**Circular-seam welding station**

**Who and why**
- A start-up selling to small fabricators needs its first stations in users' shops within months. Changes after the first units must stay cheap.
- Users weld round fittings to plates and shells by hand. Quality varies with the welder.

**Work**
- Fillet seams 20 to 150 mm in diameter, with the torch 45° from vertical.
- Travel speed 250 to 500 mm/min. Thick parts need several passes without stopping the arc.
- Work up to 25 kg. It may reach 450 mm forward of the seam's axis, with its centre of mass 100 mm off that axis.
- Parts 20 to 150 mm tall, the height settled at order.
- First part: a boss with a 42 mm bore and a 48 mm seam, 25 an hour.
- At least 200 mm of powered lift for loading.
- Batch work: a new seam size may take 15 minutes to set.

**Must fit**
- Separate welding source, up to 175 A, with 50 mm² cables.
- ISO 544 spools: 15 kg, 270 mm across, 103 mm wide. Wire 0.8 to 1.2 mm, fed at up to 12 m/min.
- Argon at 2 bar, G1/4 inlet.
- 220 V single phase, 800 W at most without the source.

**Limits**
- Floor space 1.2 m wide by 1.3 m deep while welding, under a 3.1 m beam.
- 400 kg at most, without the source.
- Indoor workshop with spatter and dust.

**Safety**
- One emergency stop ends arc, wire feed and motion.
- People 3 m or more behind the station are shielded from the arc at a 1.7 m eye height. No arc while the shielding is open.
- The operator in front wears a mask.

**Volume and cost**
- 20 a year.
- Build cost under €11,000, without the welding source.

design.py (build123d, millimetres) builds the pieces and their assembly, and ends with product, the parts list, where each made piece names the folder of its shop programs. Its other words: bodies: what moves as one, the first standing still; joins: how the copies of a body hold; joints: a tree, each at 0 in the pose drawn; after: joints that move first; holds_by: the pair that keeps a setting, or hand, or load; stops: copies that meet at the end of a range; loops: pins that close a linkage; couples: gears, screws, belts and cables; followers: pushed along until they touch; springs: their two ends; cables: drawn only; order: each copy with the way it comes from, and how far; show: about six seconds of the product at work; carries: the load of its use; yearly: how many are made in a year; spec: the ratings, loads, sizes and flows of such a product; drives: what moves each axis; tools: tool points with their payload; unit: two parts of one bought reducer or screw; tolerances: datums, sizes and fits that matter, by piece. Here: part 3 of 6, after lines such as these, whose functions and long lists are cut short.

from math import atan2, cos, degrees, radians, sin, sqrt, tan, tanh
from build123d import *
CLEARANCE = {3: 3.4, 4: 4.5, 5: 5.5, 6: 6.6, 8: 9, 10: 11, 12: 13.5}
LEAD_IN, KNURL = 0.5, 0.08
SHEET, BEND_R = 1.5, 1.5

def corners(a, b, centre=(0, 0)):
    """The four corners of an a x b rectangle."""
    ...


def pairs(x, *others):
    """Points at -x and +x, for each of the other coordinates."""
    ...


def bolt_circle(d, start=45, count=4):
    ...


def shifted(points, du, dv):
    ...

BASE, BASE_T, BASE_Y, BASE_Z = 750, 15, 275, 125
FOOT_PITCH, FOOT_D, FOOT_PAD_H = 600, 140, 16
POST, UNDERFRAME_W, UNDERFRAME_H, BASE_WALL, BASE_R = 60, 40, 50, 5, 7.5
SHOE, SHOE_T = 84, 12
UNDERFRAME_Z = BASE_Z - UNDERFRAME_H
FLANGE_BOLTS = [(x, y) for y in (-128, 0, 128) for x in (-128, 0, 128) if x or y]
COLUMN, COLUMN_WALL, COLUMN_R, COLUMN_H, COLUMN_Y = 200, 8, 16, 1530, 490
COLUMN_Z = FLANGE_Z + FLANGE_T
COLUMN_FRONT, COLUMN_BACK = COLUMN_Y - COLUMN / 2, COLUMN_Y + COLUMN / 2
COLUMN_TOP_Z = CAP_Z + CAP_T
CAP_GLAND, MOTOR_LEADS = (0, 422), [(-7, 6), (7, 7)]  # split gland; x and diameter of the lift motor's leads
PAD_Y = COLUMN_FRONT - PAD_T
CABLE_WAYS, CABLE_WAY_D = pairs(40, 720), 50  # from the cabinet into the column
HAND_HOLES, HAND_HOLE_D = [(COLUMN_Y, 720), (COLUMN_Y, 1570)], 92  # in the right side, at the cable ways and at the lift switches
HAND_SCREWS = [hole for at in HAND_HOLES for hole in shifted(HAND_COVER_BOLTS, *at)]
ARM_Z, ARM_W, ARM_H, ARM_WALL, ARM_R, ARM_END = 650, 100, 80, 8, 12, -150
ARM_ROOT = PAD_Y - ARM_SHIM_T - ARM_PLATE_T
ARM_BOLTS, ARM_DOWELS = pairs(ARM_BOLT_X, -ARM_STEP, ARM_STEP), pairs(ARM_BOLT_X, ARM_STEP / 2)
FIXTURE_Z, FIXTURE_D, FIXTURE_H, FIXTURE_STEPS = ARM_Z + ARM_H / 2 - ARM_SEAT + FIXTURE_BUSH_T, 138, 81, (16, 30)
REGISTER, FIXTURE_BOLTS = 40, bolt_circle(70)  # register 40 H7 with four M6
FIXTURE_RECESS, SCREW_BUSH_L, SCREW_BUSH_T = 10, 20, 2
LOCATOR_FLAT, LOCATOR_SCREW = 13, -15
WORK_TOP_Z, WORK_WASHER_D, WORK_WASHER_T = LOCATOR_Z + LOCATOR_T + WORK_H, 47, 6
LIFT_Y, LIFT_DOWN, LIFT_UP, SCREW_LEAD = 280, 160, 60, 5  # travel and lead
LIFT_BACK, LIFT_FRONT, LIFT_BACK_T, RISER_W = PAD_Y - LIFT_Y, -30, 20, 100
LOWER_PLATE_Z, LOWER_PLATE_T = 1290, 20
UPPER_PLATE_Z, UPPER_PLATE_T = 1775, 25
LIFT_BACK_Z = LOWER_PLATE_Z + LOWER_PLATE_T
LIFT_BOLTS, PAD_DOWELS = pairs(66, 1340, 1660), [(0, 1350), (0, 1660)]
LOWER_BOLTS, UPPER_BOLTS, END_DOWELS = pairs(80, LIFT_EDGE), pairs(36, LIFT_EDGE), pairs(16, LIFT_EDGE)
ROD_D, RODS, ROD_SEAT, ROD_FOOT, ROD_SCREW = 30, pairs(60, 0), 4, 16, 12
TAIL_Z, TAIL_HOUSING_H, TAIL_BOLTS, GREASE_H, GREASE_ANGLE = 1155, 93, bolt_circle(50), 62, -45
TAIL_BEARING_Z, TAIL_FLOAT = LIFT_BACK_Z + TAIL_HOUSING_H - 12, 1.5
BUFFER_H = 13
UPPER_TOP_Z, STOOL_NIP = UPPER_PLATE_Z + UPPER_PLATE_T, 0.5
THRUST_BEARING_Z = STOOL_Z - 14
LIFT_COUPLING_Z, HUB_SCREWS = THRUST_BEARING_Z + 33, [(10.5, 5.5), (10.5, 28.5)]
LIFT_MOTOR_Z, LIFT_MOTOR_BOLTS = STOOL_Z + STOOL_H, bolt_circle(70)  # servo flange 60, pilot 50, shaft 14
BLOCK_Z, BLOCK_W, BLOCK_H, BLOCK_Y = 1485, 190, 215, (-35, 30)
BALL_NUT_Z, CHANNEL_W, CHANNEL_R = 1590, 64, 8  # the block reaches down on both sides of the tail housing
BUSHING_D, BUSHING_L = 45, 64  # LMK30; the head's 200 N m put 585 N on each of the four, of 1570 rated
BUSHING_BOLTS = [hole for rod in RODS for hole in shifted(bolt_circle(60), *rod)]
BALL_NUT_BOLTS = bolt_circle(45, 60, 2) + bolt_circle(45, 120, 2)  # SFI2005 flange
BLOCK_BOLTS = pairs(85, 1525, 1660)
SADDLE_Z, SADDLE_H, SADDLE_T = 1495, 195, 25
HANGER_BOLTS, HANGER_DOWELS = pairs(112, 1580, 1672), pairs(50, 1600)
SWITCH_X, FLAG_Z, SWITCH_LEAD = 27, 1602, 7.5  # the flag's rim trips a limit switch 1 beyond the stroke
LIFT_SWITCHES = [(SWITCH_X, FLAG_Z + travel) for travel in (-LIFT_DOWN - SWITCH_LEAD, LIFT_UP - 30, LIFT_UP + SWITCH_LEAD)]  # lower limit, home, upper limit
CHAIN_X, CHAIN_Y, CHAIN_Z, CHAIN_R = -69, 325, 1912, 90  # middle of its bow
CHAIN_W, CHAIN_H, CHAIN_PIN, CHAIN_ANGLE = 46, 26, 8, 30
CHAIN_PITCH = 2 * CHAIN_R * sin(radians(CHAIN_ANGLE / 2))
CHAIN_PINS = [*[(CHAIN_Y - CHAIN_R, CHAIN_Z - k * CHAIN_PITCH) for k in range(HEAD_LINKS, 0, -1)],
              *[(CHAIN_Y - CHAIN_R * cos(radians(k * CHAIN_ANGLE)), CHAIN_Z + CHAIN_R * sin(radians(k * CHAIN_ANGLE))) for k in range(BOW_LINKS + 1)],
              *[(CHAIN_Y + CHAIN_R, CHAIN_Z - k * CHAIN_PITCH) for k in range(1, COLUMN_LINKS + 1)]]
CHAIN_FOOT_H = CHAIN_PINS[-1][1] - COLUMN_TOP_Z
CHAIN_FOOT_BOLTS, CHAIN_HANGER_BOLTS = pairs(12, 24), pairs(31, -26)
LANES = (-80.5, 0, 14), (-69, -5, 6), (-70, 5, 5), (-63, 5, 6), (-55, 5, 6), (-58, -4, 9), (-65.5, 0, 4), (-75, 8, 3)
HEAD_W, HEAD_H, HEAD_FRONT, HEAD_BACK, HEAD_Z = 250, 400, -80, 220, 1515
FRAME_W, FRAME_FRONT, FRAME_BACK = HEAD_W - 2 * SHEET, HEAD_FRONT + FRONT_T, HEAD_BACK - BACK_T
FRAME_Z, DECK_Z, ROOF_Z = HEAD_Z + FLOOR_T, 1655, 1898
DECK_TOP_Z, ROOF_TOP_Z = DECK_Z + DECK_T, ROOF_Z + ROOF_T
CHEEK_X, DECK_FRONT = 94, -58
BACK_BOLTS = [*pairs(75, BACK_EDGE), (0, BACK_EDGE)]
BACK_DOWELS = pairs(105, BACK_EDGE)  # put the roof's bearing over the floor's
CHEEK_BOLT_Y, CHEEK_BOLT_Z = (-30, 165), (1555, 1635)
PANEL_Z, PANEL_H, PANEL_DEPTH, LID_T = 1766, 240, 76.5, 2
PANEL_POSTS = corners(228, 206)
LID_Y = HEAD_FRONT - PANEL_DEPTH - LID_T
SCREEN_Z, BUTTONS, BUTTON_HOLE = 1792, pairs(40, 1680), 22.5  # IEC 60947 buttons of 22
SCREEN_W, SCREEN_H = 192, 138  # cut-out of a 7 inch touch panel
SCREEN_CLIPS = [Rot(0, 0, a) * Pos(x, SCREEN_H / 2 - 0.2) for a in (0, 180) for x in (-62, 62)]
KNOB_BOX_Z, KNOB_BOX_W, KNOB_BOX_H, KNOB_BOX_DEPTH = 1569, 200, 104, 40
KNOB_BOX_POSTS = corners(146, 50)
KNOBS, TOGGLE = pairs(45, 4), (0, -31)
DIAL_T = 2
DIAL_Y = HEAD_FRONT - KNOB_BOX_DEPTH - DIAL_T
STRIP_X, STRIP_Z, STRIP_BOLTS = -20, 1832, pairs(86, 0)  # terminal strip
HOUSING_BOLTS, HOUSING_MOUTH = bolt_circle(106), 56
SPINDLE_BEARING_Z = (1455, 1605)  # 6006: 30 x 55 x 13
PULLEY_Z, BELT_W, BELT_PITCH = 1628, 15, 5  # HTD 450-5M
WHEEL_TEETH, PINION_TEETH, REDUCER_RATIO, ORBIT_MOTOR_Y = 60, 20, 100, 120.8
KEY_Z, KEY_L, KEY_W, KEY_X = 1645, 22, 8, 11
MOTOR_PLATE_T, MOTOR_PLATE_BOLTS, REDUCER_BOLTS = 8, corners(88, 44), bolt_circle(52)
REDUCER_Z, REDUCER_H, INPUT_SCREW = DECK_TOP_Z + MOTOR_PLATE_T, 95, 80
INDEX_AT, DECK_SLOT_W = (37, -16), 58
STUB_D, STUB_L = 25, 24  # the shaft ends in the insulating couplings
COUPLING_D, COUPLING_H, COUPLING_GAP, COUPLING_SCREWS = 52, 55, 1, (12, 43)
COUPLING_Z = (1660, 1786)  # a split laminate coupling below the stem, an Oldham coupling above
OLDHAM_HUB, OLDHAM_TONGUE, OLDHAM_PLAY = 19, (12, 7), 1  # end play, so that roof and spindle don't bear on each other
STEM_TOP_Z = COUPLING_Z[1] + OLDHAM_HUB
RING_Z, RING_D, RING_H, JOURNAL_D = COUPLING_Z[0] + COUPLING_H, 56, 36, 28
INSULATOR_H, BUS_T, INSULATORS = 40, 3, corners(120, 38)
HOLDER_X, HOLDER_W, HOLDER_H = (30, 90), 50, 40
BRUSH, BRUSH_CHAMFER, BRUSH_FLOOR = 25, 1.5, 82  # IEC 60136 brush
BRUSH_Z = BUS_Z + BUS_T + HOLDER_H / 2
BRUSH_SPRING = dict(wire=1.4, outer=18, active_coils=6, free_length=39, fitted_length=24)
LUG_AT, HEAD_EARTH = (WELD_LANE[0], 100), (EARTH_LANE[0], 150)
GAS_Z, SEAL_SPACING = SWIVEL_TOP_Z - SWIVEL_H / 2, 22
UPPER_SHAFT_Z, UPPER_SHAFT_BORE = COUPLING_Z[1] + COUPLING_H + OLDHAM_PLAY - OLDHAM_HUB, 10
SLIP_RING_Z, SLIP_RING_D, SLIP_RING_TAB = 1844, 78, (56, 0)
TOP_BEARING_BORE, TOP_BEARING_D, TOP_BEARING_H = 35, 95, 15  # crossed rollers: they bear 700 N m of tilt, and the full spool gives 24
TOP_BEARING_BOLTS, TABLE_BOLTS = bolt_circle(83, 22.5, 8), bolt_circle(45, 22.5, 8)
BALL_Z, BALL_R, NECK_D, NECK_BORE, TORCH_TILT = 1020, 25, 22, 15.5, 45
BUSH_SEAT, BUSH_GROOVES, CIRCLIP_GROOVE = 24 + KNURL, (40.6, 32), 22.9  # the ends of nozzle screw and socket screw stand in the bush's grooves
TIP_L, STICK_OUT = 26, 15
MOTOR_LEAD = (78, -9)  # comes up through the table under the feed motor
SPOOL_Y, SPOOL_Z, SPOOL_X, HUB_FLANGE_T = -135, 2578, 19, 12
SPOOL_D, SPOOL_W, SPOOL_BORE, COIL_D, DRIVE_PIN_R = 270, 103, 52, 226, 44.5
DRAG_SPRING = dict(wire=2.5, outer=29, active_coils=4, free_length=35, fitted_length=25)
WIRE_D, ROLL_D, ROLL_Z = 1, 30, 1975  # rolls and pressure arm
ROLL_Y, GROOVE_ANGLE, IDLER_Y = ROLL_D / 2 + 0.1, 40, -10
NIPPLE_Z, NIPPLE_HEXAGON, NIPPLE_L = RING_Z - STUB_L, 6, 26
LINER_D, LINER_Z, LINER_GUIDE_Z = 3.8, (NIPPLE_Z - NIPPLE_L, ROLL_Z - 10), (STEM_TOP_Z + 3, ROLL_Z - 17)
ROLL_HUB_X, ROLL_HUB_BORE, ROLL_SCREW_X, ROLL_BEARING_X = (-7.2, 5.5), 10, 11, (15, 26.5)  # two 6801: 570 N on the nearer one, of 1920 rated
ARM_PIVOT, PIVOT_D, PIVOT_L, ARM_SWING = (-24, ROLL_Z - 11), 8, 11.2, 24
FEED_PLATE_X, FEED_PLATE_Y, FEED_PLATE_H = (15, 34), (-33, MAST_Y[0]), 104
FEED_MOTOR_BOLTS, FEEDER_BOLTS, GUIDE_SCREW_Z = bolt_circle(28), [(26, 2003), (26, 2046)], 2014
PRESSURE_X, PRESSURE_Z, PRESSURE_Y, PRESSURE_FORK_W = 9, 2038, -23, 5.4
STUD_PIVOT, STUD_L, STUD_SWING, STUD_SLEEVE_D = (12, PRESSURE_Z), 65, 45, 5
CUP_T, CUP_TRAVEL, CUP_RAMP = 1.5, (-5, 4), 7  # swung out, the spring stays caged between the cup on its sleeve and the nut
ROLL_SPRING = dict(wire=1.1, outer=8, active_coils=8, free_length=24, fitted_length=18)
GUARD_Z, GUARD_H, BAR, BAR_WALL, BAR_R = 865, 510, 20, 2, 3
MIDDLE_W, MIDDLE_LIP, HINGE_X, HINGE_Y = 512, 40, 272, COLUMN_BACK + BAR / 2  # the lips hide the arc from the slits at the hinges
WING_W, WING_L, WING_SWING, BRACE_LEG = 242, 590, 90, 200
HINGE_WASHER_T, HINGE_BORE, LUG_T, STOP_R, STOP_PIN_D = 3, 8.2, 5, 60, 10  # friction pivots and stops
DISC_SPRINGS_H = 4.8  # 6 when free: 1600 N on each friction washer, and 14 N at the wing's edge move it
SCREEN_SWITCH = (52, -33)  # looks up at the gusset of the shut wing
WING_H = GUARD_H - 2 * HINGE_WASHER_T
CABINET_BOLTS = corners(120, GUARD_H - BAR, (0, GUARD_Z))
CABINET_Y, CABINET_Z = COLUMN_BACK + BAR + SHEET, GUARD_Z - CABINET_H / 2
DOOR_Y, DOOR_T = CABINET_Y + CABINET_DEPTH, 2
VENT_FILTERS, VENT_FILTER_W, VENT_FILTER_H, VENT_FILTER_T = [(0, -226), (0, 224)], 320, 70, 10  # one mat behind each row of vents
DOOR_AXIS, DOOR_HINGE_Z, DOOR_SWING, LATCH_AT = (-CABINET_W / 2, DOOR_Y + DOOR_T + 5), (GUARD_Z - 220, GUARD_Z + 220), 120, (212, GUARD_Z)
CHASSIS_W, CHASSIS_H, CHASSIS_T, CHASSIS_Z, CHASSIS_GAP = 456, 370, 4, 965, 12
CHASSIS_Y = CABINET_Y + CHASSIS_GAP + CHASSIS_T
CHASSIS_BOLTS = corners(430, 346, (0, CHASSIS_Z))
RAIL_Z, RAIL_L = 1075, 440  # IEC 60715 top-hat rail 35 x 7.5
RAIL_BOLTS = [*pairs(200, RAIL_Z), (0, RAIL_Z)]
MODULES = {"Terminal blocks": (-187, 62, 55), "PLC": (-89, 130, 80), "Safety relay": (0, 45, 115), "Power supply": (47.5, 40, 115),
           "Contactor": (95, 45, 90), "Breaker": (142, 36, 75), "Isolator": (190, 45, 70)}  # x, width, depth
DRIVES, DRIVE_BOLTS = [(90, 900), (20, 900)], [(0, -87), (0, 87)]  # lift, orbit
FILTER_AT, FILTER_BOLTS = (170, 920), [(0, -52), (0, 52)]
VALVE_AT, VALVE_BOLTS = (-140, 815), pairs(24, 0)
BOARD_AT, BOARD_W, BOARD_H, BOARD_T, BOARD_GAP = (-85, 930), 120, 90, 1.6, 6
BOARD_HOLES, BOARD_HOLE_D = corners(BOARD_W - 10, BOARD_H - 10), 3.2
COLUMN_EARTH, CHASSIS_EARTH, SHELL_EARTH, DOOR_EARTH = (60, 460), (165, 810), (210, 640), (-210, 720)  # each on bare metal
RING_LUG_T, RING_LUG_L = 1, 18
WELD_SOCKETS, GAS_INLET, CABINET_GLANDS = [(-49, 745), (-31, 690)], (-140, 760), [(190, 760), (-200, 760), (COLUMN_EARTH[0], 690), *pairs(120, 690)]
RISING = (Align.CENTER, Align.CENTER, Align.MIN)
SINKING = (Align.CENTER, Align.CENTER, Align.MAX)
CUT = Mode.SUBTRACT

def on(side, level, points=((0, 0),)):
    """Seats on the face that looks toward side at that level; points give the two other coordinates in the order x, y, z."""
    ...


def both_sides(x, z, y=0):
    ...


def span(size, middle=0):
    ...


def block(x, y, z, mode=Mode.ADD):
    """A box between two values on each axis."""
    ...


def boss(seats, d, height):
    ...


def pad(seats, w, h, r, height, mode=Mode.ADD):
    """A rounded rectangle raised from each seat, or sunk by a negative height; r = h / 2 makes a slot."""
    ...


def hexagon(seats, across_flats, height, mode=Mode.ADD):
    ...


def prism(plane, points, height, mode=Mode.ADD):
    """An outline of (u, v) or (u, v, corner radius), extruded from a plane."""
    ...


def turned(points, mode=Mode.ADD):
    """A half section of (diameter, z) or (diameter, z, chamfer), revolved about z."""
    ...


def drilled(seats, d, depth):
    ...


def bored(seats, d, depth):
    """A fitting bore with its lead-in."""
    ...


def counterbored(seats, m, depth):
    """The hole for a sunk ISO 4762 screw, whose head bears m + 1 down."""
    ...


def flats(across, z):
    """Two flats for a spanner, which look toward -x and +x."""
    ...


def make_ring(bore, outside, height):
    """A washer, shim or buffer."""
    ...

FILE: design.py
def make_disc_springs():
    """Four discs in turn, as fitted."""
    step = DISC_SPRINGS_H / 4
    with BuildPart() as p:
        for k in range(4):
            inner, outer = (k * step + (step - 1) * ((k + j) % 2) for j in (0, 1))
            turned([(8.2, inner), (9, inner), (17, outer), (18, outer), (18, outer + 1), (17, outer + 1), (9, inner + 1), (8.2, inner + 1)])
    return p.part


def make_grease_nipple():
    with BuildPart() as p:
        turned([(0, -5), (6, -5), (6, 3), (4.5, 5), (6.5, 8), (4, 10), (0, 10)])
        hexagon(on("+Z", 0), 9, 3)
    return p.part


def coil(spring):
    return make_ring(spring["outer"] - 2 * spring["wire"], spring["outer"], spring["fitted_length"])


def make_brush_spring():
    return coil(BRUSH_SPRING)


def make_drag_spring():
    return coil(DRAG_SPRING)


def make_roll_spring():
    return coil(ROLL_SPRING)


# ================================================================ bought units
def make_foot():
    with BuildPart() as p:
        turned([(0, FOOT_PAD_H), (FOOT_D - 4, FOOT_PAD_H), (FOOT_D - 14, 39), (FOOT_D - 26, 44), (64, 46), (58, 51), (20, 51), (20, 105, 1.5), (0, 105)])
    return p.part


def make_foot_pad():
    with BuildPart() as p:
        turned([(0, 0), (FOOT_D, 0, 2), (FOOT_D, FOOT_PAD_H, 2), (0, FOOT_PAD_H)])
    return p.part


ROD_L = UPPER_PLATE_Z - LIFT_BACK_Z + ROD_SEAT + ROD_FOOT


def make_guide_rod():
    with BuildPart() as p:
        turned([(0, 0), (ROD_D - 0.01, 0, 1), (ROD_D - 0.01, ROD_L, 1), (0, ROD_L)])
        drilled(on("+Z", ROD_L), 8, 20)
    return p.part


def make_ball_bushing():
    with BuildPart() as p:
        pad(on("-Z", 0), 58, 58, 8, 10)
        turned([(0, 0), (BUSHING_D - 0.02, 0), (BUSHING_D - 0.02, BUSHING_L - 10, 1), (0, BUSHING_L - 10)])
        drilled(on("-Z", -10), ROD_D + 0.04, BUSHING_L)
        counterbored(on("-Z", -10, bolt_circle(60)), 6, 10)
    return p.part


def make_ball_screw():
    """z = 0 is the shoulder under the thrust bearings."""
    tail, start = TAIL_Z - THRUST_BEARING_Z, TAIL_BEARING_Z + 9 - THRUST_BEARING_Z
    with BuildPart() as p:
        turned([(0, tail), (14, tail, 1.5), (14, start - 11), (15, start - 10), (15, start), (20, start, 0.5), (20, 0, 0.5), (15, 0), (15, 32, 0.5), (12, 32), (12, 47, 0.5), (0, 47)])
    return p.part


def make_ball_nut():
    with BuildPart() as p:
        turned([(20.05, -11), (57, -11, 0.5), (57, 0), (33.97, 0), (33.97, 40, 1), (20.05, 40)])
        block(span(40), span(60), span(100), Mode.INTERSECT)
        counterbored(on("-Z", -11, BALL_NUT_BOLTS), 5, 11)
    return p.part


def make_bellows_coupling():
    folds = [(d, 12 + k * 2) for k, d in enumerate((24, 30, 24, 30, 24, 30))]
    with BuildPart() as p:
        turned([(12, 0), (32, 0, 0.5), (32, 11), *folds, (32, 23), (32, 34, 0.5), (14, 34), (14, 15), (12, 15)])
        for _, z in HUB_SCREWS:
            block(span(1), (0, 17), span(11, z), CUT)
        drilled(on("+X", 17, HUB_SCREWS), 7.4, 13)
        drilled(on("+X", 4, HUB_SCREWS), CLEARANCE[4], 4)
        drilled(on("+X", 0, HUB_SCREWS), 4, 17)
    return p.part


def servo_section(z, size, bolts, height):
    """A length of a servo's body, fluted at the corners for the flange screws."""
    pad(on("+Z", z), size, size, 4, height)
    pad(on("+Z", z, [(1.2 * x, 1.2 * y) for x, y in bolts]), size / 3, size / 3, size / 15, height, CUT)


def make_lift_motor():
    with BuildPart() as p:
        servo_section(7, 60, LIFT_MOTOR_BOLTS, 58)
        pad(on("+Z", 0), 60, 60, 4, 7)
        boss(on("-Z", 0), 49.97, 3)
        drilled(on("+Z", 7, LIFT_MOTOR_BOLTS), CLEARANCE[5], 7)
        drilled(on("-Z", -3), 14.06, 60)
    return p.part


def make_lift_brake():
    """The servo's rear end: brake, encoder and their two keyed sockets."""
    with BuildPart() as p:
        servo_section(65, 60, LIFT_MOTOR_BOLTS, 32)
        turned([(0, 97), (56, 97), (56, 114, 3), (0, 114)])
        pad(on("+Y", 30, [(2 * x, 82) for x, _ in MOTOR_LEADS]), 11, 18, 2, 14)
    return p.part


def make_motor_shaft(d, out, inside):
    with BuildPart() as p:
        turned([(0, -out), (d, -out, 0.5), (d, inside), (0, inside)])
    return p.part


ORBIT_MOTOR_BOLTS = bolt_circle(46)


def make_orbit_motor():
    with BuildPart() as p:
        servo_section(5, 40, ORBIT_MOTOR_BOLTS, 53)
        pad(on("+Z", 0), 40, 40, 3, 5)
        turned([(0, 58), (37, 58), (37, 80, 2), (0, 80)])  # encoder
        boss(on("-Z", 0), 29.97, 2.5)
        pad(on("-X", -15, [(6, 32), (-6, 68)]), 11, 16, 2, 15)  # keyed sockets
        drilled(on("+Z", 5, ORBIT_MOTOR_BOLTS[::2]), CLEARANCE[4], 5)
        drilled(on("+Z", 80, ORBIT_MOTOR_BOLTS[::2]), 8, 75)
        drilled(on("-Z", -2.5), 8.06, 50)
    return p.part


def make_reducer():
    with BuildPart() as p:
        turned([(0, -3), (40, -3, 0.5), (40, 0), (60, 0, 1), (60, 65), (0, 65)])
        pad(on("+Z", 65), 60, 60, 6, REDUCER_H - 65)
        drilled(on("-Z", -3), 14.06, 48)
        drilled(on("+Z", REDUCER_H), 18.06, 50)
        drilled(on("+Z", REDUCER_H), 30, 3)
        drilled(on("+X", 30, [(0, INPUT_SCREW)]), 6, 25)
        drilled(on("-Z", 0, REDUCER_BOLTS), 5, 11)
        drilled(on("+Z", REDUCER_H, ORBIT_MOTOR_BOLTS[::2]), 4, 10)
    return p.part


def make_reducer_input():
    with BuildPart() as p:
        turned([(0, 45.2), (18, 45.2), (18, REDUCER_H - 4), (8, REDUCER_H - 4), (8, REDUCER_H - 26), (0, REDUCER_H - 26)])
        drilled(on("+X", 9, [(0, INPUT_SCREW)]), 4, 7)
    return p.part


def make_reducer_output():
    with BuildPart() as p:
        turned([(0, -42), (14, -42, 0.5), (14, 44.8), (0, 44.8)])
        pad(on("+X", 4, [(0, KEY_Z + 3 - REDUCER_Z)]), 5, KEY_L, 2.5, 5, CUT)
    return p.part


def tip_radius(teeth):
    """Of an HTD 5M pulley."""
    return teeth * BELT_PITCH / radians(360) - 0.57


def make_pulley(teeth, bore, hub, key_w, key_top):
    r, top = tip_radius(teeth), BELT_W + 4
    with BuildPart() as p:
        with BuildSketch():
            Circle(r)
            with PolarLocations(r - 0.6, teeth):
                Circle(1.55, mode=CUT)
        extrude(amount=top)
        if teeth < 30:
            boss(on("+Z", 0) + on("-Z", top), 2 * r + 5, 1.5)  # flanges
        else:
            drilled(on("+Z", top, [INDEX_AT]), 5, 12)  # M5
        boss(on("+Z", top), hub, 12)
        bored(on("-Z", 0), bore, top + 12)
        block((0, key_top), span(key_w), (0, top + 12), CUT)
        drilled(on("+X", hub / 2, [(0, top + 5)]), 5, hub / 2)  # M5
    return p.part


def make_belt():
    """Its back; the teeth lie in the pulleys' grooves."""
    big, small = tip_radius(WHEEL_TEETH), tip_radius(PINION_TEETH)
    lean = (big - small) / ORBIT_MOTOR_Y
    with BuildPart() as p:
        for grow, mode in ((1.7, Mode.ADD), (0.02, CUT)):
            a, b = (((r + grow) * sqrt(1 - lean**2), y + (r + grow) * lean) for r, y in ((big, 0), (small, ORBIT_MOTOR_Y)))
            with BuildSketch():
                with BuildLine():
                    ThreePointArc((-a[0], a[1]), (0, -big - grow), a)
                    Line(a, b)
                    ThreePointArc(b, (0, ORBIT_MOTOR_Y + small + grow), (-b[0], b[1]))
                    Line((-b[0], b[1]), (-a[0], a[1]))
                make_face()
            extrude(amount=BELT_W, dir=(0, 0, 1), mode=mode)
    return p.part


def make_top_bearing_inner():
    with BuildPart() as p:
        turned([(TOP_BEARING_BORE, 0, 0.6), (62, 0), (62, TOP_BEARING_H), (TOP_BEARING_BORE, TOP_BEARING_H, 0.6)])
        counterbored(on("-Z", 0, TABLE_BOLTS), 4, TOP_BEARING_H)
    return p.part


def make_top_bearing_outer():
    """With the rollers and seals."""
    outside = TOP_BEARING_D - 0.01
    with BuildPart() as p:
        turned([(62.1, 0), (outside, 0, 0.3), (outside, TOP_BEARING_H, 0.3), (62.1, TOP_BEARING_H)])
        counterbored(on("+Z", TOP_BEARING_H, TOP_BEARING_BOLTS), 4, TOP_BEARING_H)
    return p.part


def make_oldham_hub():
    with BuildPart() as p:
        turned([(STUB_D, 0, LEAD_IN), (COUPLING_D, 0, LEAD_IN), (COUPLING_D, OLDHAM_HUB + OLDHAM_TONGUE[1]), (STUB_D, OLDHAM_HUB + OLDHAM_TONGUE[1])])
        flats(OLDHAM_TONGUE[0], (OLDHAM_HUB, COUPLING_H))
        drilled(on("-Y", -COUPLING_D / 2, [(0, COUPLING_SCREWS[0])]), 6, COUPLING_D)
    return p.part


def make_oldham_disc():
    """Of acetal: it insulates, and takes up the offset between spindle and top bearing."""
    half, slot = COUPLING_H / 2 - OLDHAM_HUB, span(OLDHAM_TONGUE[0])
    with BuildPart() as p:
        turned([(20, -half), (COUPLING_D, -half), (COUPLING_D, half), (20, half)])
        block(slot, span(COUPLING_D), (-half, OLDHAM_TONGUE[1] + 0.2 - half), CUT)
        block(span(COUPLING_D), slot, (half - OLDHAM_TONGUE[1] - 0.2, half), CUT)
    return p.part


def make_proximity_switch(m, out, length):
    """A threaded barrel with its lock nut on z = 0."""
    with BuildPart() as p:
        boss(on("+Z", out - length), m, length)
        hexagon(on("+Z", 0), m + 5, 4)
    return p.part


def make_insulator():
    with BuildPart() as p:
        turned([(0, -10), (6, -10), (6, 0), (24, 0), (24, INSULATOR_H), (6, INSULATOR_H), (6, INSULATOR_H - 15), (0, INSULATOR_H - 15)])
        hexagon(on("+Z", 10), 27, 14)
    return p.part


BRUSH_END = BRUSH_FLOOR - BRUSH_SPRING["fitted_length"]


def make_brush():
    with BuildPart() as p:
        block((0, BRUSH_END), span(BRUSH - 0.15), span(BRUSH - 0.15))
        chamfer(p.edges().filter_by(Axis.X), BRUSH_CHAMFER)
        Cylinder(RING_D / 2, HOLDER_H, mode=CUT)
    return p.part


def make_cable_lug():
    with BuildPart() as p:
        pad(on("+Z", 0, [(0, 4)]), 20, 30, 4, 4)
        boss(on("+Y", 16, [(0, 9)]), 18, 26)
        drilled(on("-Z", 0), 8.4, 4)
    return p.part

def make_ring_lug(m):
    with BuildPart() as p:
        pad(on("+Z", 0, [(0, 10 - m)]), 2 * m, 20, m, RING_LUG_T)
        boss(on("+Y", 9, [(0, 3)]), 5.6, RING_LUG_L - 9)
        drilled(on("-Z", 0), m + 0.4, RING_LUG_T)
    return p.part


def make_nipple(m, thread, d, length, bore):
    """A cable or hose end with a male thread below z = 0."""
    with BuildPart() as p:
        turned([(bore, -thread), (m, -thread, 0.5), (m, 0), (d, 0), (d, length, 0.5), (bore, length)])
    return p.part


def make_lead_nipple():
    """Its mouth is a funnel for the liner."""
    with BuildPart() as p:
        hexagon(on("+Z", 0), 13, NIPPLE_HEXAGON)
        turned([(0, -12), (12, -12, 0.5), (12, NIPPLE_HEXAGON), (12.98, NIPPLE_HEXAGON), (12.98, NIPPLE_L, 0.5), (0, NIPPLE_L)])
        turned([(0, -12), (10, -12), (7, -8), (7, NIPPLE_L), (0, NIPPLE_L)], CUT)
    return p.part


def make_guide_fitting():
    with BuildPart() as p:
        turned([(0, -8), (10, -8, 0.5), (10, 0), (12, 0), (12, 14, 0.5), (0, 14)])
        hexagon(on("+Z", 0), 13, 6)
        drilled(on("+Z", 14), 6, 14 + STEM_TOP_Z - LINER_GUIDE_Z[0])
        drilled(on("+Z", 14), 5, 22)
    return p.part


def make_circlip():
    with BuildPart() as p:
        turned([(CIRCLIP_GROOVE, 0), (29, 0), (29, 1.2), (CIRCLIP_GROOVE, 1.2)])
        block(span(2), (0, 20), (0, 2), CUT)
        drilled(on("-Z", 0, pairs(3, 12.6)), 2, 2)
    return p.part


def make_contact_tip():
    with BuildPart() as p:
        turned([(1.2, -TIP_L), (4, -TIP_L), (8, -16), (8, 0), (6, 0), (6, 8, 0.5), (1.2, 8)])
    return p.part


def make_inlet_guide():
    with BuildPart() as p:
        turned([(1.6, -38), (3, -38), (5.94, -30), (5.94, 0), (11, 0), (11, 6, 1), (7, 6), (1.6, -2)])
    return p.part


def make_liner():
    """One sheathed spiral from the rolls to the contact tip, which pulls out upward; where it bends it runs on as a cable.
    z = 0 is under its head, whose spigot shuts the liner guide against the gas."""
    low, high = (z - LINER_GUIDE_Z[1] for z in LINER_Z)
    with BuildPart() as p:
        turned([(1.5, low), (LINER_D, low), (LINER_D, -10), (4.08, -8), (4.08, 0), (5.8, 0), (5.8, high, 1), (3, high), (1.5, high - 3)])
    return p.part


def make_slip_ring_stator():
    top = ROOF_Z - SLIP_RING_Z
    with BuildPart() as p:
        turned([(38.1, 6), (SLIP_RING_D, 6, 1), (SLIP_RING_D, 42, 1), (38.1, 42)])
        block((31, 33), span(14), (42, top))
        block((31, SLIP_RING_TAB[0] + 7), span(14), (top - 2, top))
        drilled(on("+Z", top, [SLIP_RING_TAB]), CLEARANCE[4], 2)
    return p.part


def make_slip_ring_rotor():
    with BuildPart() as p:
        turned([(STUB_D, 0), (38, 0), (38, 42), (STUB_D, 42, LEAD_IN)])
        drilled(on("+X", 19, [(0, 3)]), 4, 38)
    return p.part


def make_feed_motor():
    with BuildPart() as p:
        turned([(0, -2), (21.96, -2), (21.96, 0), (36, 0, 0.5), (36, 28), (35, 28), (35, 70), (32, 70), (32, 78, 2), (0, 78)])  # the last step is the encoder
        block((MOTOR_LEAD[1] - ROLL_Y - 7, -14), span(14), span(16, MOTOR_LEAD[0] - FEED_PLATE_X[1]))  # keyed socket
        drilled(on("-Z", -2), 8.06, 22)
        drilled(on("-Z", 0, FEED_MOTOR_BOLTS), 3, 8)
    return p.part


def make_feed_shaft():
    with BuildPart() as p:
        turned([(0, -25), (8, -25, 0.5), (8, 19.8), (0, 19.8)])
        block(span(8), (3, 5), (-25, -10), CUT)
    return p.part


def make_spool():
    rim, barrel = SPOOL_D / 2, 130
    with BuildPart() as p:
        turned([(barrel - 8, 0), (barrel, 0), (barrel, 3), (SPOOL_D - 10, 3), (SPOOL_D - 10, 0), (SPOOL_D, 0), (SPOOL_D, 6), (barrel, 6),
                (barrel, SPOOL_W / 2), (barrel - 8, SPOOL_W / 2)])
        boss(on("+Z", 0), SPOOL_BORE + 10, SPOOL_W / 2)
        boss(on("+Z", 0, [(0, -DRIVE_PIN_R)]), 18, SPOOL_W / 2)
        with PolarLocations(46, 6, 30):
            Box(34, 4, SPOOL_W / 2, align=RISING)  # spokes
        with PolarLocations((rim + barrel / 2) / 2 - 2, 12):
            Box(rim - barrel / 2, 4, 3, align=RISING)  # ribs
        drilled(on("-Z", 0), SPOOL_BORE, SPOOL_W)
        drilled(on("-Z", 0, [(0, -DRIVE_PIN_R)]), 10.5, SPOOL_W)
        mirror(about=Plane.XY.offset(SPOOL_W / 2))
    return p.part


def chain_frame(z):
    block(span(CHAIN_W), span(CHAIN_H), z)
    block(span(CHAIN_W - 8), span(CHAIN_H - 4), z, CUT)


def chain_eyes(z, root):
    """The outer cheeks of a link, from its frame at root to the pin at z."""
    for side, name in ((1, "+X"), (-1, "-X")):
        block((side * (CHAIN_W / 2 - 1.9), side * CHAIN_W / 2), span(CHAIN_H), (z, root))
        boss(on(name, side * (CHAIN_W / 2 - 1.9), [(0, z)]), CHAIN_H, 1.9)
        drilled(on(name, side * CHAIN_W / 2, [(0, z)]), CHAIN_PIN + 0.2, 1.9)


def chain_studs(z, root):
    """The inner cheeks with their pins."""
    for side, name in ((1, "+X"), (-1, "-X")):
        block((side * (CHAIN_W / 2 - 4), side * (CHAIN_W / 2 - 2.1)), span(CHAIN_H), (z, root))
        boss(on(name, side * (CHAIN_W / 2 - 4), [(0, z)]), CHAIN_H, 1.9)
        boss(on(name, side * (CHAIN_W / 2 - 4), [(0, z)]), CHAIN_PIN, 4)


def make_chain_link():
    with BuildPart() as p:
        chain_frame((14, CHAIN_PITCH - 14))
        chain_studs(0, 14)
        chain_eyes(CHAIN_PITCH, CHAIN_PITCH - 14)
    return p.part


def make_chain_hanger():
    face = HEAD_BACK - CHAIN_PINS[0][0]
    with BuildPart() as p:
        chain_frame((-34, -14))
        chain_eyes(0, -14)
        block(span(CHAIN_W + 30), (face, face + 4), (-34, -18))
        drilled(on("-Y", face, CHAIN_HANGER_BOLTS), CLEARANCE[5], 4)
    return p.part


def make_chain_foot():
    with BuildPart() as p:
        chain_frame((0, CHAIN_FOOT_H - 14))
        chain_studs(CHAIN_FOOT_H, CHAIN_FOOT_H - 14)
        block(span(CHAIN_W), (CHAIN_H / 2, 32), (0, 4))
        drilled(on("-Z", 0, CHAIN_FOOT_BOLTS), CLEARANCE[5], 4)
    return p.part


def make_cable_clamp():
    """Each lead is pushed in from the side, through a slit."""
    with BuildPart() as p:
        Box(CHAIN_W - 7.6, CHAIN_H - 3.6, 10)
        for x, out, d in LANES:
            drilled(on("+Z", 5, [(x - CHAIN_X, out)]), d, 10)
            block(span(0.4, x - CHAIN_X + 1), (out, CHAIN_H if out > 0 else -CHAIN_H), span(10), CUT)
    return p.part


def make_touch_panel():
    with BuildPart() as p:
        pad(on("+Z", 0), 212, 152, 5, 7)
        pad(on("+Z", 7), 180, 122, 2, -2, CUT)
        pad(on("-Z", 0), SCREEN_W - 0.4, SCREEN_H - 0.4, 2, 36)
        with Locations(*SCREEN_CLIPS):
            block(span(10.4), (-3, 1), (-16, -14), CUT)
    return p.part


def make_panel_clip():
    """Hooks into the touch panel and bears on the back of the lid."""
    with BuildPart() as p:
        block(span(10), (0, 7), (-16, -LID_T))
        block(span(10), (-2.8, 0), (-16, -14.2))
    return p.part


def make_touch_glass():
    """The border of the glass."""
    with BuildPart() as p:
        pad(on("+Z", 5), 180, 122, 2, 1)
        block(span(154), span(92), (5, 6), CUT)
    return p.part


def make_display():
    with BuildPart() as p:
        block(span(154), span(92), (5, 6))
    return p.part


def make_button_body():
    """Collar, barrel and contact blocks."""
    with BuildPart() as p:
        pad(on("+Z", 0, [(0, 5)]), 32, 44, 3, 2)
        turned([(0, -66), (22, -66, 1), (22, 0), (30, 0), (30, 14, 1), (0, 14)])
    return p.part


def make_button_cap(d, height):
    with BuildPart() as p:
        turned([(0, 14), (20, 14), (20, height - 11), (d, height - 10), (d, height - 4), (0.6 * d, height), (0, height)])
    return p.part


def make_potentiometer():
    """z = 0 is the face of the dial plate."""
    behind = -DIAL_T - SHEET
    with BuildPart() as p:
        turned([(0, behind - 18), (24, behind - 18), (24, behind), (9.5, behind), (9.5, 5), (6, 5), (6, 18, 0.5), (0, 18)])
    return p.part


def make_knob():
    with BuildPart() as p:
        turned([(18, 1), (42, 1), (42, 3), (32, 6), (29, 24, 1.5), (0, 24), (0, 18), (6, 18), (6, 6), (18, 6)])
        with Locations((0, 0, 7)), PolarLocations(18, 8):
            Cylinder(4, 18, align=RISING, mode=CUT)
        block(span(1.5), (4, 15), (23.3, 24), CUT)  # pointer
    return p.part


def make_inch_switch():
    with BuildPart() as p:
        turned([(0, -22), (12, -22), (12, 0), (17, 0), (17, 3, 1), (12, 3), (12, 10, 2), (0, 10)])
    return p.part


def make_terminal_strip():
    with BuildPart() as p:
        block(span(184), (0, 4), span(24))
        block(span(160), (0, 18), span(24))
        with Locations(*on("+Y", 18)), GridLocations(10, 12, 16, 2):
            Cylinder(2.5, 4, align=SINKING, mode=CUT)
        drilled(on("-Y", 0, STRIP_BOLTS), CLEARANCE[4], 4)
    return p.part


def make_din_rail():
    with BuildPart() as p:
        prism(Plane.YZ.offset(-RAIL_L / 2), [(0, 0), (1, 0), (1, 12.5), (7.5, 12.5), (7.5, 17.5), (6.5, 17.5), (6.5, 13.5), (0, 13.5)], RAIL_L)
        mirror(about=Plane.XY)
        drilled(on("-Y", 0, shifted(RAIL_BOLTS, 0, -RAIL_Z)), CLEARANCE[4], 1)
    return p.part


def make_module(name):
    """Switchgear that clips on the rail, with terminal shoulders above and below."""
    _, width, depth = MODULES[name]
    with BuildPart() as p:
        block(span(width), (4, depth - 15), span(90))
        block(span(width), (4, depth), span(46))
        block(span(width), (6.5, 7.5), span(35), CUT)
        block(span(width), (0, 7.5), span(31), CUT)
        with Locations(*on("+Y", depth - 15)), GridLocations(10, 68, int(width // 10), 2):
            Cylinder(2.5, 4, align=SINKING, mode=CUT)
        if name == "Isolator":
            boss(on("+Y", depth), 8, DOOR_Y - CHASSIS_Y - depth)
            boss(on("+Y", DOOR_Y - CHASSIS_Y - 4), 38, 12)
            pad(on("+Y", DOOR_Y - CHASSIS_Y + 8), 10, 36, 3, 14)
    return p.part


def eared_case(w, depth, h, bolts):
    """A case on a 3 mm base that reaches out to its screws."""
    block(span(w), (0, depth), span(h))
    block(span(max(w, 2 * bolts[1][0] + 12)), (0, 3), span(max(h, 2 * bolts[1][1] + 12)))
    drilled(on("-Y", 0, bolts), CLEARANCE[4], 3)


def make_servo_drive():
    with BuildPart() as p:
        eared_case(45, 140, 160, DRIVE_BOLTS)
        for y in range(14, 90, 10):
            block((14, 23), (y, y + 6), span(160), CUT)  # fins
        pad(on("+Y", 140, [(0, -45), (0, 0), (0, 45)]), 16, 34, 2, 10)
    return p.part


def make_mains_filter():
    with BuildPart() as p:
        eared_case(50, 45, 90, FILTER_BOLTS)
    return p.part


def make_gas_valve():
    with BuildPart() as p:
        eared_case(30, 30, 40, VALVE_BOLTS)
        boss(on("+Y", 30), 28, 36)
        boss(on("+Z", 20, [(0, 16)]) + on("-Z", -20, [(0, 16)]), 12, 12)
        drilled(on("-X", -15, [(20, 0)]), 10, 10)  # port on the inlet side
    return p.part


def make_current_sensor():
    with BuildPart() as p:
        pad(on("+Z", 0), 50, 50, 6, 18)
        drilled(on("-Z", 0), 24, 18)
    return p.part


def make_bulkhead(m, head, out, inside, bore):
    """A panel socket: head on z = 0, threaded body below."""
    with BuildPart() as p:
        turned([(0, -inside), (m, -inside, 1), (m, 0), (head, 0), (head, out, 1), (bore, out), (bore, out - 20), (0, out - 20)])
    return p.part


def make_cable_bush(hole, length):
    """Rubber, with its collar on z = 0."""
    with BuildPart() as p:
        turned([(hole - 5, -length), (hole + 0.4, -length, 1), (hole + 0.4, 0), (hole + 8, 0), (hole + 8, 3), (hole - 5, 3, 1)])
    return p.part


def make_screw_bush():
    """Parts a fixture screw from the fixture; its collar stands on z = 0."""
    with BuildPart() as p:
        turned([(6.4, 1 - SCREW_BUSH_L), (8.8, 1 - SCREW_BUSH_L, LEAD_IN), (8.8, 0), (14, 0), (14, SCREW_BUSH_T), (6.4, SCREW_BUSH_T)])
    return p.part


def make_post_plug():
    inside = BAR - 2 * BAR_WALL
    with BuildPart() as p:
        pad(on("+Z", 0), BAR, BAR, BAR_R, 3)
        pad(on("-Z", 0), inside - 2, inside - 2, 1, 12)
        pad([seat for z in (-3, -6, -9) for seat in on("-Z", z)], inside + 0.08, inside + 0.08, 1.5, 1)
    return p.part


def make_door_hinge_pin():
    """Its leaf is welded to the cabinet's side."""
    with BuildPart() as p:
        turned([(0, -30), (10, -30, 2), (10, 0), (5.9, 0), (5.9, 20, 1), (0, 20)])
        block((-3, 0), (-24, 0), (-26, -4))
    return p.part


def make_door_hinge_socket():
    """Its leaf is welded to the door's face."""
    with BuildPart() as p:
        turned([(0, 0), (10, 0), (10, 30, 2), (0, 30)])
        block((0, 20), (-5, -2), (4, 26))
        drilled(on("-Z", 0), 6, 22)
    return p.part


def make_latch_body():
    with BuildPart() as p:
        turned([(12.1, -16), (22, -16, 1), (22, 0), (28, 0), (28, 4, 1.5), (18.2, 4), (18.2, 1), (12.1, 1)])
    return p.part


def make_latch_spindle():
    with BuildPart() as p:
        turned([(0, -16.1), (12, -16.1), (12, 1), (18, 1), (18, 4), (0, 4)])
        block(span(8), span(8), (-4, 4), CUT)
        block(span(8), span(8), (-19.5, -16))
        drilled(on("-Z", -19.5), 6, 13)  # M6
    return p.part


def make_latch_cam():
    """Its nose bears on the back of the cabinet's rim."""
    with BuildPart() as p:
        block((-9, 32), span(16), (-20, -16.1))
        block((23, 32), span(16), (-20, -DOOR_T - SHEET))
        block(span(8.05), span(8.05), (-20, -16), CUT)
    return p.part


def make_vent_filter():
    with BuildPart() as p:
        pad(on("+Z", 0), VENT_FILTER_W, VENT_FILTER_H, 3, VENT_FILTER_T)
    return p.part


def make_pressure_cup():
    end = CUP_T + ROLL_SPRING["fitted_length"] - CUP_TRAVEL[1]
    with BuildPart() as p:
        turned([(4.1, 0), (9, 0, LEAD_IN), (9, CUP_T), (5.4, CUP_T), (5.4, end), (4.1, end)])
    return p.part


# ================================================================ places
def lifted(points):
    return shifted(points, 0, LIFT_Y)


def sunk(seats, m):
    return [seat * Pos(0, 0, -m - 1) for seat in seats]


def on_lugs(seats):
    return [seat * Pos(0, 0, RING_LUG_T) for seat in seats]


def at_feet(z):
    return on("+Z", z, corners(FOOT_PITCH, FOOT_PITCH, (0, BASE_Y)))


def in_wings(*places):
    """The left wing is the right one turned over."""
    return [wing * place for wing in (Pos(HINGE_X, HINGE_Y, GUARD_Z), Pos(-HINGE_X, HINGE_Y, GUARD_Z) * Rot(0, 180, 0)) for place in places]


def at_rails(place=Pos()):
    return in_wings(*[Pos(0, 0, z) * place for z in span(WING_H - BAR)])


def at_hinges(z, x=0):
    """Seats at the lower and the upper hinge that look away from the wing's middle; a negative z looks toward it."""
    return in_wings(*sorted(on("-Z", -z, [(x, 0)]) + on("+Z", z, [(x, 0)]), key=lambda seat: seat.position.Z))


def on_spool_axis(x):
    return on("+X", x, [(SPOOL_Y, SPOOL_Z)])[0]


def on_roll_axis(x, y=ROLL_Y):
    return on("+X", x, [(y, ROLL_Z)])[0]


def on_chassis(x, z):
    return Pos(x, CHASSIS_Y, z)


def on_rail(name):
    return on_chassis(MODULES[name][0], RAIL_Z) * make_module(name)


def on_shells(x, y):
    """Seats at the lower and the upper end of each coupling shell."""
    return [shell * seat for shell in SHELLS for seat in on("-Y", y, [(x, z) for z in COUPLING_SCREWS])]


BALL, REDUCER = Pos(0, 0, BALL_Z), Pos(0, ORBIT_MOTOR_Y, REDUCER_Z)
ROLL, LATCH = on_roll_axis(0) * Rot(0, 0, 90), on("+Y", DOOR_Y + DOOR_T, [LATCH_AT])[0]
SCREEN = on("-Y", LID_Y, [(0, SCREEN_Z)])[0]
STOP, START = on("-Y", LID_Y, BUTTONS)
BRUSHES = [Pos(0, 0, BRUSH_Z) * Rot(0, 0, a) for a in (0, 180)]
SHELLS = [Pos(0, 0, COUPLING_Z[0]) * Rot(0, 0, a) for a in (0, 180)]
OLDHAM_HUBS = [Pos(0, 0, COUPLING_Z[1]), on("-Z", UPPER_SHAFT_Z + OLDHAM_HUB)[0] * Rot(0, 0, 90)]
LUGS = in_wings(Pos(0, 0, -GUARD_H / 2 - LUG_T), Pos(0, 0, GUARD_H / 2))
FRONT_POST = (WING_W - BAR / 2, BAR / 2 - WING_L)
COLUMN_LUG, HEAD_LUG, CHASSIS_LUG, SHELL_LUG, DOOR_LUG = (on(side, level, [at])[0] * Rot(0, 0, turn) for side, level, at, turn in (
    ("+Y", COLUMN_BACK, COLUMN_EARTH, 180), ("+Z", DECK_TOP_Z, HEAD_EARTH, 0), ("+Y", CHASSIS_Y, CHASSIS_EARTH, 0),
    ("+Y", CABINET_Y + SHEET, SHELL_EARTH, 180), ("-Y", DOOR_Y, DOOR_EARTH, 180)))
PULLEY_TOP_Z = PULLEY_Z + BELT_W + 4
HOLDER_TOP_Z = BRUSH_Z + HOLDER_H / 2
PRESSURE_NUT_Y, STUD_SLEEVE_Y = PRESSURE_Y - CUP_T - ROLL_SPRING["fitted_length"], STUD_PIVOT[0] - 5

AT = {
    "Underframe tube": [Pos(0, BASE_Y, UNDERFRAME_Z + UNDERFRAME_H / 2) * Rot(0, 0, a) * Pos(FOOT_PITCH / 2, 0) for a in range(0, 360, 90)],
    "Corner post": at_feet(UNDERFRAME_Z),
    "Foot shoe": at_feet(UNDERFRAME_Z - SHOE_T),
    "Foot": at_feet(0),
    "Foot pad": at_feet(0),
    "Foot nut": at_feet(UNDERFRAME_Z - SHOE_T - 10),
    "Hand cover": on("+X", COLUMN / 2, HAND_HOLES),
    "Arm washer": on("-Y", ARM_ROOT, shifted(ARM_BOLTS, 0, ARM_Z)),
    "Arm dowel": on("+Y", ARM_ROOT, shifted(ARM_DOWELS, 0, ARM_Z)),
    "Screw bush": on("+Z", FIXTURE_Z + SCREW_BUSH_L, FIXTURE_BOLTS),
    "Fixture washer": on("+Z", FIXTURE_Z + SCREW_BUSH_L + SCREW_BUSH_T, FIXTURE_BOLTS),
    "Lift dowel": on("+Z", LIFT_BACK_Z - 12, lifted(END_DOWELS)) + on("+Z", UPPER_PLATE_Z - 12, lifted(END_DOWELS)),
    "Pad dowel": on("+Y", PAD_Y - LIFT_BACK_T, PAD_DOWELS),
    "Head dowel": on("+Y", FRAME_BACK, HANGER_DOWELS),
    "Frame dowel": on("+Z", FRAME_Z - 12, BACK_DOWELS) + on("+Z", ROOF_Z - 12, BACK_DOWELS),
    "Guide rod": on("+Z", LIFT_BACK_Z - ROD_FOOT, lifted(RODS)),
    "Ball bushing": on("+Z", BLOCK_Z, lifted(RODS)) + on("-Z", BLOCK_Z + BLOCK_H, lifted(RODS)),
    "Buffer": [Pos(0, LIFT_Y, z) for z in (LIFT_BACK_Z + TAIL_HOUSING_H, UPPER_PLATE_Z - BUFFER_H)],
    "Thrust bearing inner": [Pos(0, LIFT_Y, THRUST_BEARING_Z + z) for z in (0, 9)],
    "Thrust bearing outer": [Pos(0, LIFT_Y, THRUST_BEARING_Z + z) for z in (0, 9)],
    "Lift switch": on("-Y", PAD_Y - LIFT_BACK_T, LIFT_SWITCHES),
    "Chain link": [Pos(CHAIN_X, *a) * Rot(degrees(atan2(a[0] - b[0], b[1] - a[1])), 0, 0) for a, b in zip(CHAIN_PINS, CHAIN_PINS[1:])],
    "Cable clamp": on("+Z", COLUMN_TOP_Z + 6, [(CHAIN_X, CHAIN_PINS[-1][0])]) + on("-Z", CHAIN_PINS[0][1] - 28, [(CHAIN_X, CHAIN_PINS[0][0])]),
    "Cheek": on("+Z", FRAME_Z, pairs(CHEEK_X, 0)),
    "Panel post": on("-Y", HEAD_FRONT - SHEET, shifted(PANEL_POSTS, 0, PANEL_Z)),
    "Panel clip": [SCREEN * clip for clip in SCREEN_CLIPS],
    "Button nut": on("+Y", LID_Y + LID_T, BUTTONS),
    "Knob box post": on("+Y", HEAD_FRONT - KNOB_BOX_DEPTH, shifted(KNOB_BOX_POSTS, 0, KNOB_BOX_Z)),
    "Potentiometer": on("-Y", DIAL_Y, shifted(KNOBS, 0, KNOB_BOX_Z)),
    "Potentiometer nut": on("-Y", DIAL_Y, shifted(KNOBS, 0, KNOB_BOX_Z)),
    "Knob": on("-Y", DIAL_Y, shifted(KNOBS, 0, KNOB_BOX_Z)),
    "Spindle bearing inner": [Pos(0, 0, z) for z in SPINDLE_BEARING_Z],
    "Spindle bearing outer": [Pos(0, 0, z) for z in SPINDLE_BEARING_Z],
    "Coupling shell": SHELLS,
    "Oldham hub": OLDHAM_HUBS,
    "Swivel seal": [Pos(0, 0, z) for z in span(SEAL_SPACING, GAS_Z)],
    "Insulator": on("+Z", DECK_TOP_Z, INSULATORS),
    "Brush holder": BRUSHES,
    "Brush": BRUSHES,
    "Brush spring": [place * on("+X", BRUSH_END)[0] for place in BRUSHES],
    "Pigtail lug": [place * Pos(*INSULATORS[3], HOLDER_H / 2) * Rot(0, 0, -90) for place in BRUSHES],
    "Motor plate washer": on("+Z", REDUCER_Z, shifted(MOTOR_PLATE_BOLTS, 0, ORBIT_MOTOR_Y)),
    "Roll bearing inner": [on_roll_axis(x) for x in ROLL_BEARING_X],
    "Roll bearing outer": [on_roll_axis(x) for x in ROLL_BEARING_X],
    "Pivot washer": on("-X", FEED_PLATE_X[0] - PIVOT_L, [ARM_PIVOT]) + on("+X", FEED_PLATE_X[1], [ARM_PIVOT]),
    "Middle rail": [Pos(0, HINGE_Y, z) for z in span(GUARD_H - BAR, GUARD_Z)],
    "Rail sleeve": on("+Y", COLUMN_BACK, CABINET_BOLTS),
    "Stop lug": LUGS[::3],
    "Hinge lug": LUGS[1:3],
    "Hinge rail": at_rails(),
    "Hinge bush": at_rails(Pos(0, 0, -BAR / 2)),
    "Side rail": at_rails(Pos(WING_W - BAR / 2, -BAR / 2)),
    "Wing post": in_wings(Pos(WING_W - BAR / 2, 0), Pos(*FRONT_POST)),
    "Post plug": in_wings(*on("-Z", -WING_H / 2, [FRONT_POST]), *on("+Z", WING_H / 2, [FRONT_POST])),
    "Wing brace": at_rails(Pos(WING_W - BAR - BRACE_LEG / 2, -(BAR + BRACE_LEG) / 2) * Rot(0, 0, -45) * Pos(0, BAR / 2)),
    "Wing gusset": in_wings(*[Pos(0, 0, z) for z in span(WING_H + SHEET)]),
    "Wing sheet": in_wings(Pos()),
    "Stop pin": at_hinges(GUARD_H / 2 + LUG_T - 28, STOP_R)[::3],
    "Hinge washer": at_hinges(WING_H / 2),
    "Disc springs": at_hinges(BAR - WING_H / 2),
    "Jam nut": at_hinges(BAR + DISC_SPRINGS_H - WING_H / 2),
    "Hinge nut": at_hinges(BAR + DISC_SPRINGS_H + 4 - WING_H / 2),
    "Screen switch": on("-Z", GUARD_Z - GUARD_H / 2 - LUG_T, pairs(HINGE_X + SCREEN_SWITCH[0], HINGE_Y + SCREEN_SWITCH[1])),
    "Door hinge pin": [Pos(*DOOR_AXIS, z) for z in DOOR_HINGE_Z],
    "Door hinge socket": [Pos(*DOOR_AXIS, z) for z in DOOR_HINGE_Z],
    "Vent filter": on("-Y", DOOR_Y, shifted(VENT_FILTERS, 0, GUARD_Z)),
    "Chassis post": on("+Y", CABINET_Y, CHASSIS_BOLTS),
    "Board post": on("+Y", CHASSIS_Y - CHASSIS_T, shifted(BOARD_HOLES, *BOARD_AT)),
    "Cable sleeve": on("+Y", CABINET_Y + SHEET, CABLE_WAYS),
    "Earth lug": [COLUMN_LUG, HEAD_LUG, CHASSIS_LUG, SHELL_LUG, DOOR_LUG],
    "Earth stud": [lug * Pos(0, 0, -sheet) for lug, sheet in ((CHASSIS_LUG, CHASSIS_T), (SHELL_LUG, SHEET), (DOOR_LUG, DOOR_T))],
    "Earth nut": on_lugs([CHASSIS_LUG, SHELL_LUG, DOOR_LUG]),
    "Servo drive": [on_chassis(*at) for at in DRIVES],
    "Weld socket": on("-Z", CABINET_Z, WELD_SOCKETS),
    "Socket nut": on("+Z", CABINET_Z + SHEET, WELD_SOCKETS),
    "Cabinet gland": on("-Z", CABINET_Z, CABINET_GLANDS),
    "Gland nut": on("+Z", CABINET_Z + SHEET, [*CABINET_GLANDS, GAS_INLET]),
}

# Set screws and all fixed screws that turn with the spindle take medium threadlocker; gas threads that carry no current take sealant.
SCREWS = {
    "Column bolt": ("ISO4762", 12, 35, on("+Z", COLUMN_Z, shifted(FLANGE_BOLTS, 0, COLUMN_Y))),
    "Hand cover screw": ("ISO7380", 5, 8, on("+X", COLUMN / 2 + SHEET, HAND_SCREWS)),
    "Arm bolt": ("ISO4762", 12, 40, on("-Y", ARM_ROOT - 2.5, shifted(ARM_BOLTS, 0, ARM_Z))),
    "Fixture screw": ("ISO4762", 6, 35, [seat * Pos(0, 0, 1.6) for seat in AT["Fixture washer"]]),  # 2.5 N m, with medium threadlocker
    "Locator screw": ("ISO4762", 8, 12, on("-Y", -LOCATOR_FLAT - 12, [(0, FIXTURE_Z + FIXTURE_H + LOCATOR_SCREW)])),
    "Work screw": ("ISO4762", 8, 25, on("+Z", WORK_TOP_Z + WORK_WASHER_T)),  # 3 N m press the work on the locator with 1900 N
    "Lift bolt": ("ISO4762", 10, 30, on("-Y", PAD_Y - LIFT_BACK_T, LIFT_BOLTS)),
    "Lower plate screw": ("ISO4762", 8, 25, sunk(on("-Z", LOWER_PLATE_Z, lifted(LOWER_BOLTS)), 8)),
    "Rod screw": ("ISO4026", 8, 25, both_sides(COLUMN / 2, LOWER_PLATE_Z + ROD_SCREW, LIFT_Y)),
    "Upper plate screw": ("ISO4762", 8, 30, sunk(on("+Z", UPPER_TOP_Z, lifted(UPPER_BOLTS + RODS)), 8)),
    "Tail screw": ("ISO4762", 5, 25, sunk(on("-Z", LOWER_PLATE_Z, lifted(TAIL_BOLTS)), 5)),
    "Bushing screw": ("ISO4762", 6, 16, sunk(on("-Z", BLOCK_Z - 10, lifted(BUSHING_BOLTS)) + on("+Z", BLOCK_Z + BLOCK_H + 10, lifted(BUSHING_BOLTS)), 6)),
    "Ball nut screw": ("ISO4762", 5, 16, sunk(on("-Z", BALL_NUT_Z - 11, lifted(BALL_NUT_BOLTS)), 5)),
    "Lift flag screw": ("ISO4762", 8, 12, on("+Y", LIFT_Y + BLOCK_Y[1], [(SWITCH_X, FLAG_Z)])),
    "Lift motor screw": ("ISO4762", 5, 80, on("+Z", LIFT_MOTOR_Z + 7, lifted(LIFT_MOTOR_BOLTS))),
    "Hub screw": ("ISO4762", 4, 12, on("+X", 4, shifted(HUB_SCREWS, LIFT_Y, LIFT_COUPLING_Z))),
    "Saddle screw": ("ISO4762", 8, 30, sunk(on("-Y", HEAD_BACK, BLOCK_BOLTS), 8)),
    "Head bolt": ("ISO4762", 8, 40, on("+Y", HEAD_BACK + SADDLE_T, HANGER_BOLTS)),

    "Chain foot screw": ("ISO4762", 5, 12, on("+Z", COLUMN_TOP_Z + 4, shifted(CHAIN_FOOT_BOLTS, CHAIN_X, CHAIN_PINS[-1][0]))),
    "Chain hanger screw": ("ISO4762", 5, 16, on("+Y", HEAD_BACK + 4, shifted(CHAIN_HANGER_BOLTS, CHAIN_X, CHAIN_PINS[0][1]))),
    "Floor screw": ("ISO4762", 6, 25, sunk(on("-Z", HEAD_Z, BACK_BOLTS + pairs(CHEEK_X, *CHEEK_BOLT_Y)), 6)),
    "Cheek screw": ("ISO4762", 6, 20, sunk(on("+Y", HEAD_BACK, pairs(CHEEK_X, *CHEEK_BOLT_Z)), 6)),
    "Roof screw": ("ISO4762", 6, 20, sunk(on("+Z", ROOF_TOP_Z, BACK_BOLTS), 6)),
    "Housing screw": ("ISO4762", 6, 30, on("+Z", FRAME_Z, HOUSING_BOLTS)),
    "Deck screw": ("ISO4762", 6, 25, on("+Z", DECK_TOP_Z, pairs(CHEEK_X, *CHEEK_BOLT_Y))),
    "Motor plate screw": ("ISO4762", 6, 20, on("+Z", REDUCER_Z + 1.6, shifted(MOTOR_PLATE_BOLTS, 0, ORBIT_MOTOR_Y))),
    "Reducer screw": ("ISO4762", 5, 16, on("-Z", DECK_TOP_Z, shifted(REDUCER_BOLTS, 0, ORBIT_MOTOR_Y))),
    "Orbit motor screw": ("ISO4762", 4, 12, on("+Z", REDUCER_Z + REDUCER_H + 5, shifted(ORBIT_MOTOR_BOLTS[::2], 0, ORBIT_MOTOR_Y))),
    "Input set screw": ("ISO4026", 4, 4, on("+X", 8, [(ORBIT_MOTOR_Y, REDUCER_Z + INPUT_SCREW)])),
    "Wheel set screw": ("ISO4026", 5, 8, on("+X", 24, [(0, PULLEY_TOP_Z + 5)])),
    "Pinion set screw": ("ISO4026", 5, 6, on("+X", 15, [(ORBIT_MOTOR_Y, PULLEY_TOP_Z + 5)])),
    "Index flag screw": ("ISO4762", 5, 10, on("+Z", PULLEY_TOP_Z, [INDEX_AT])),
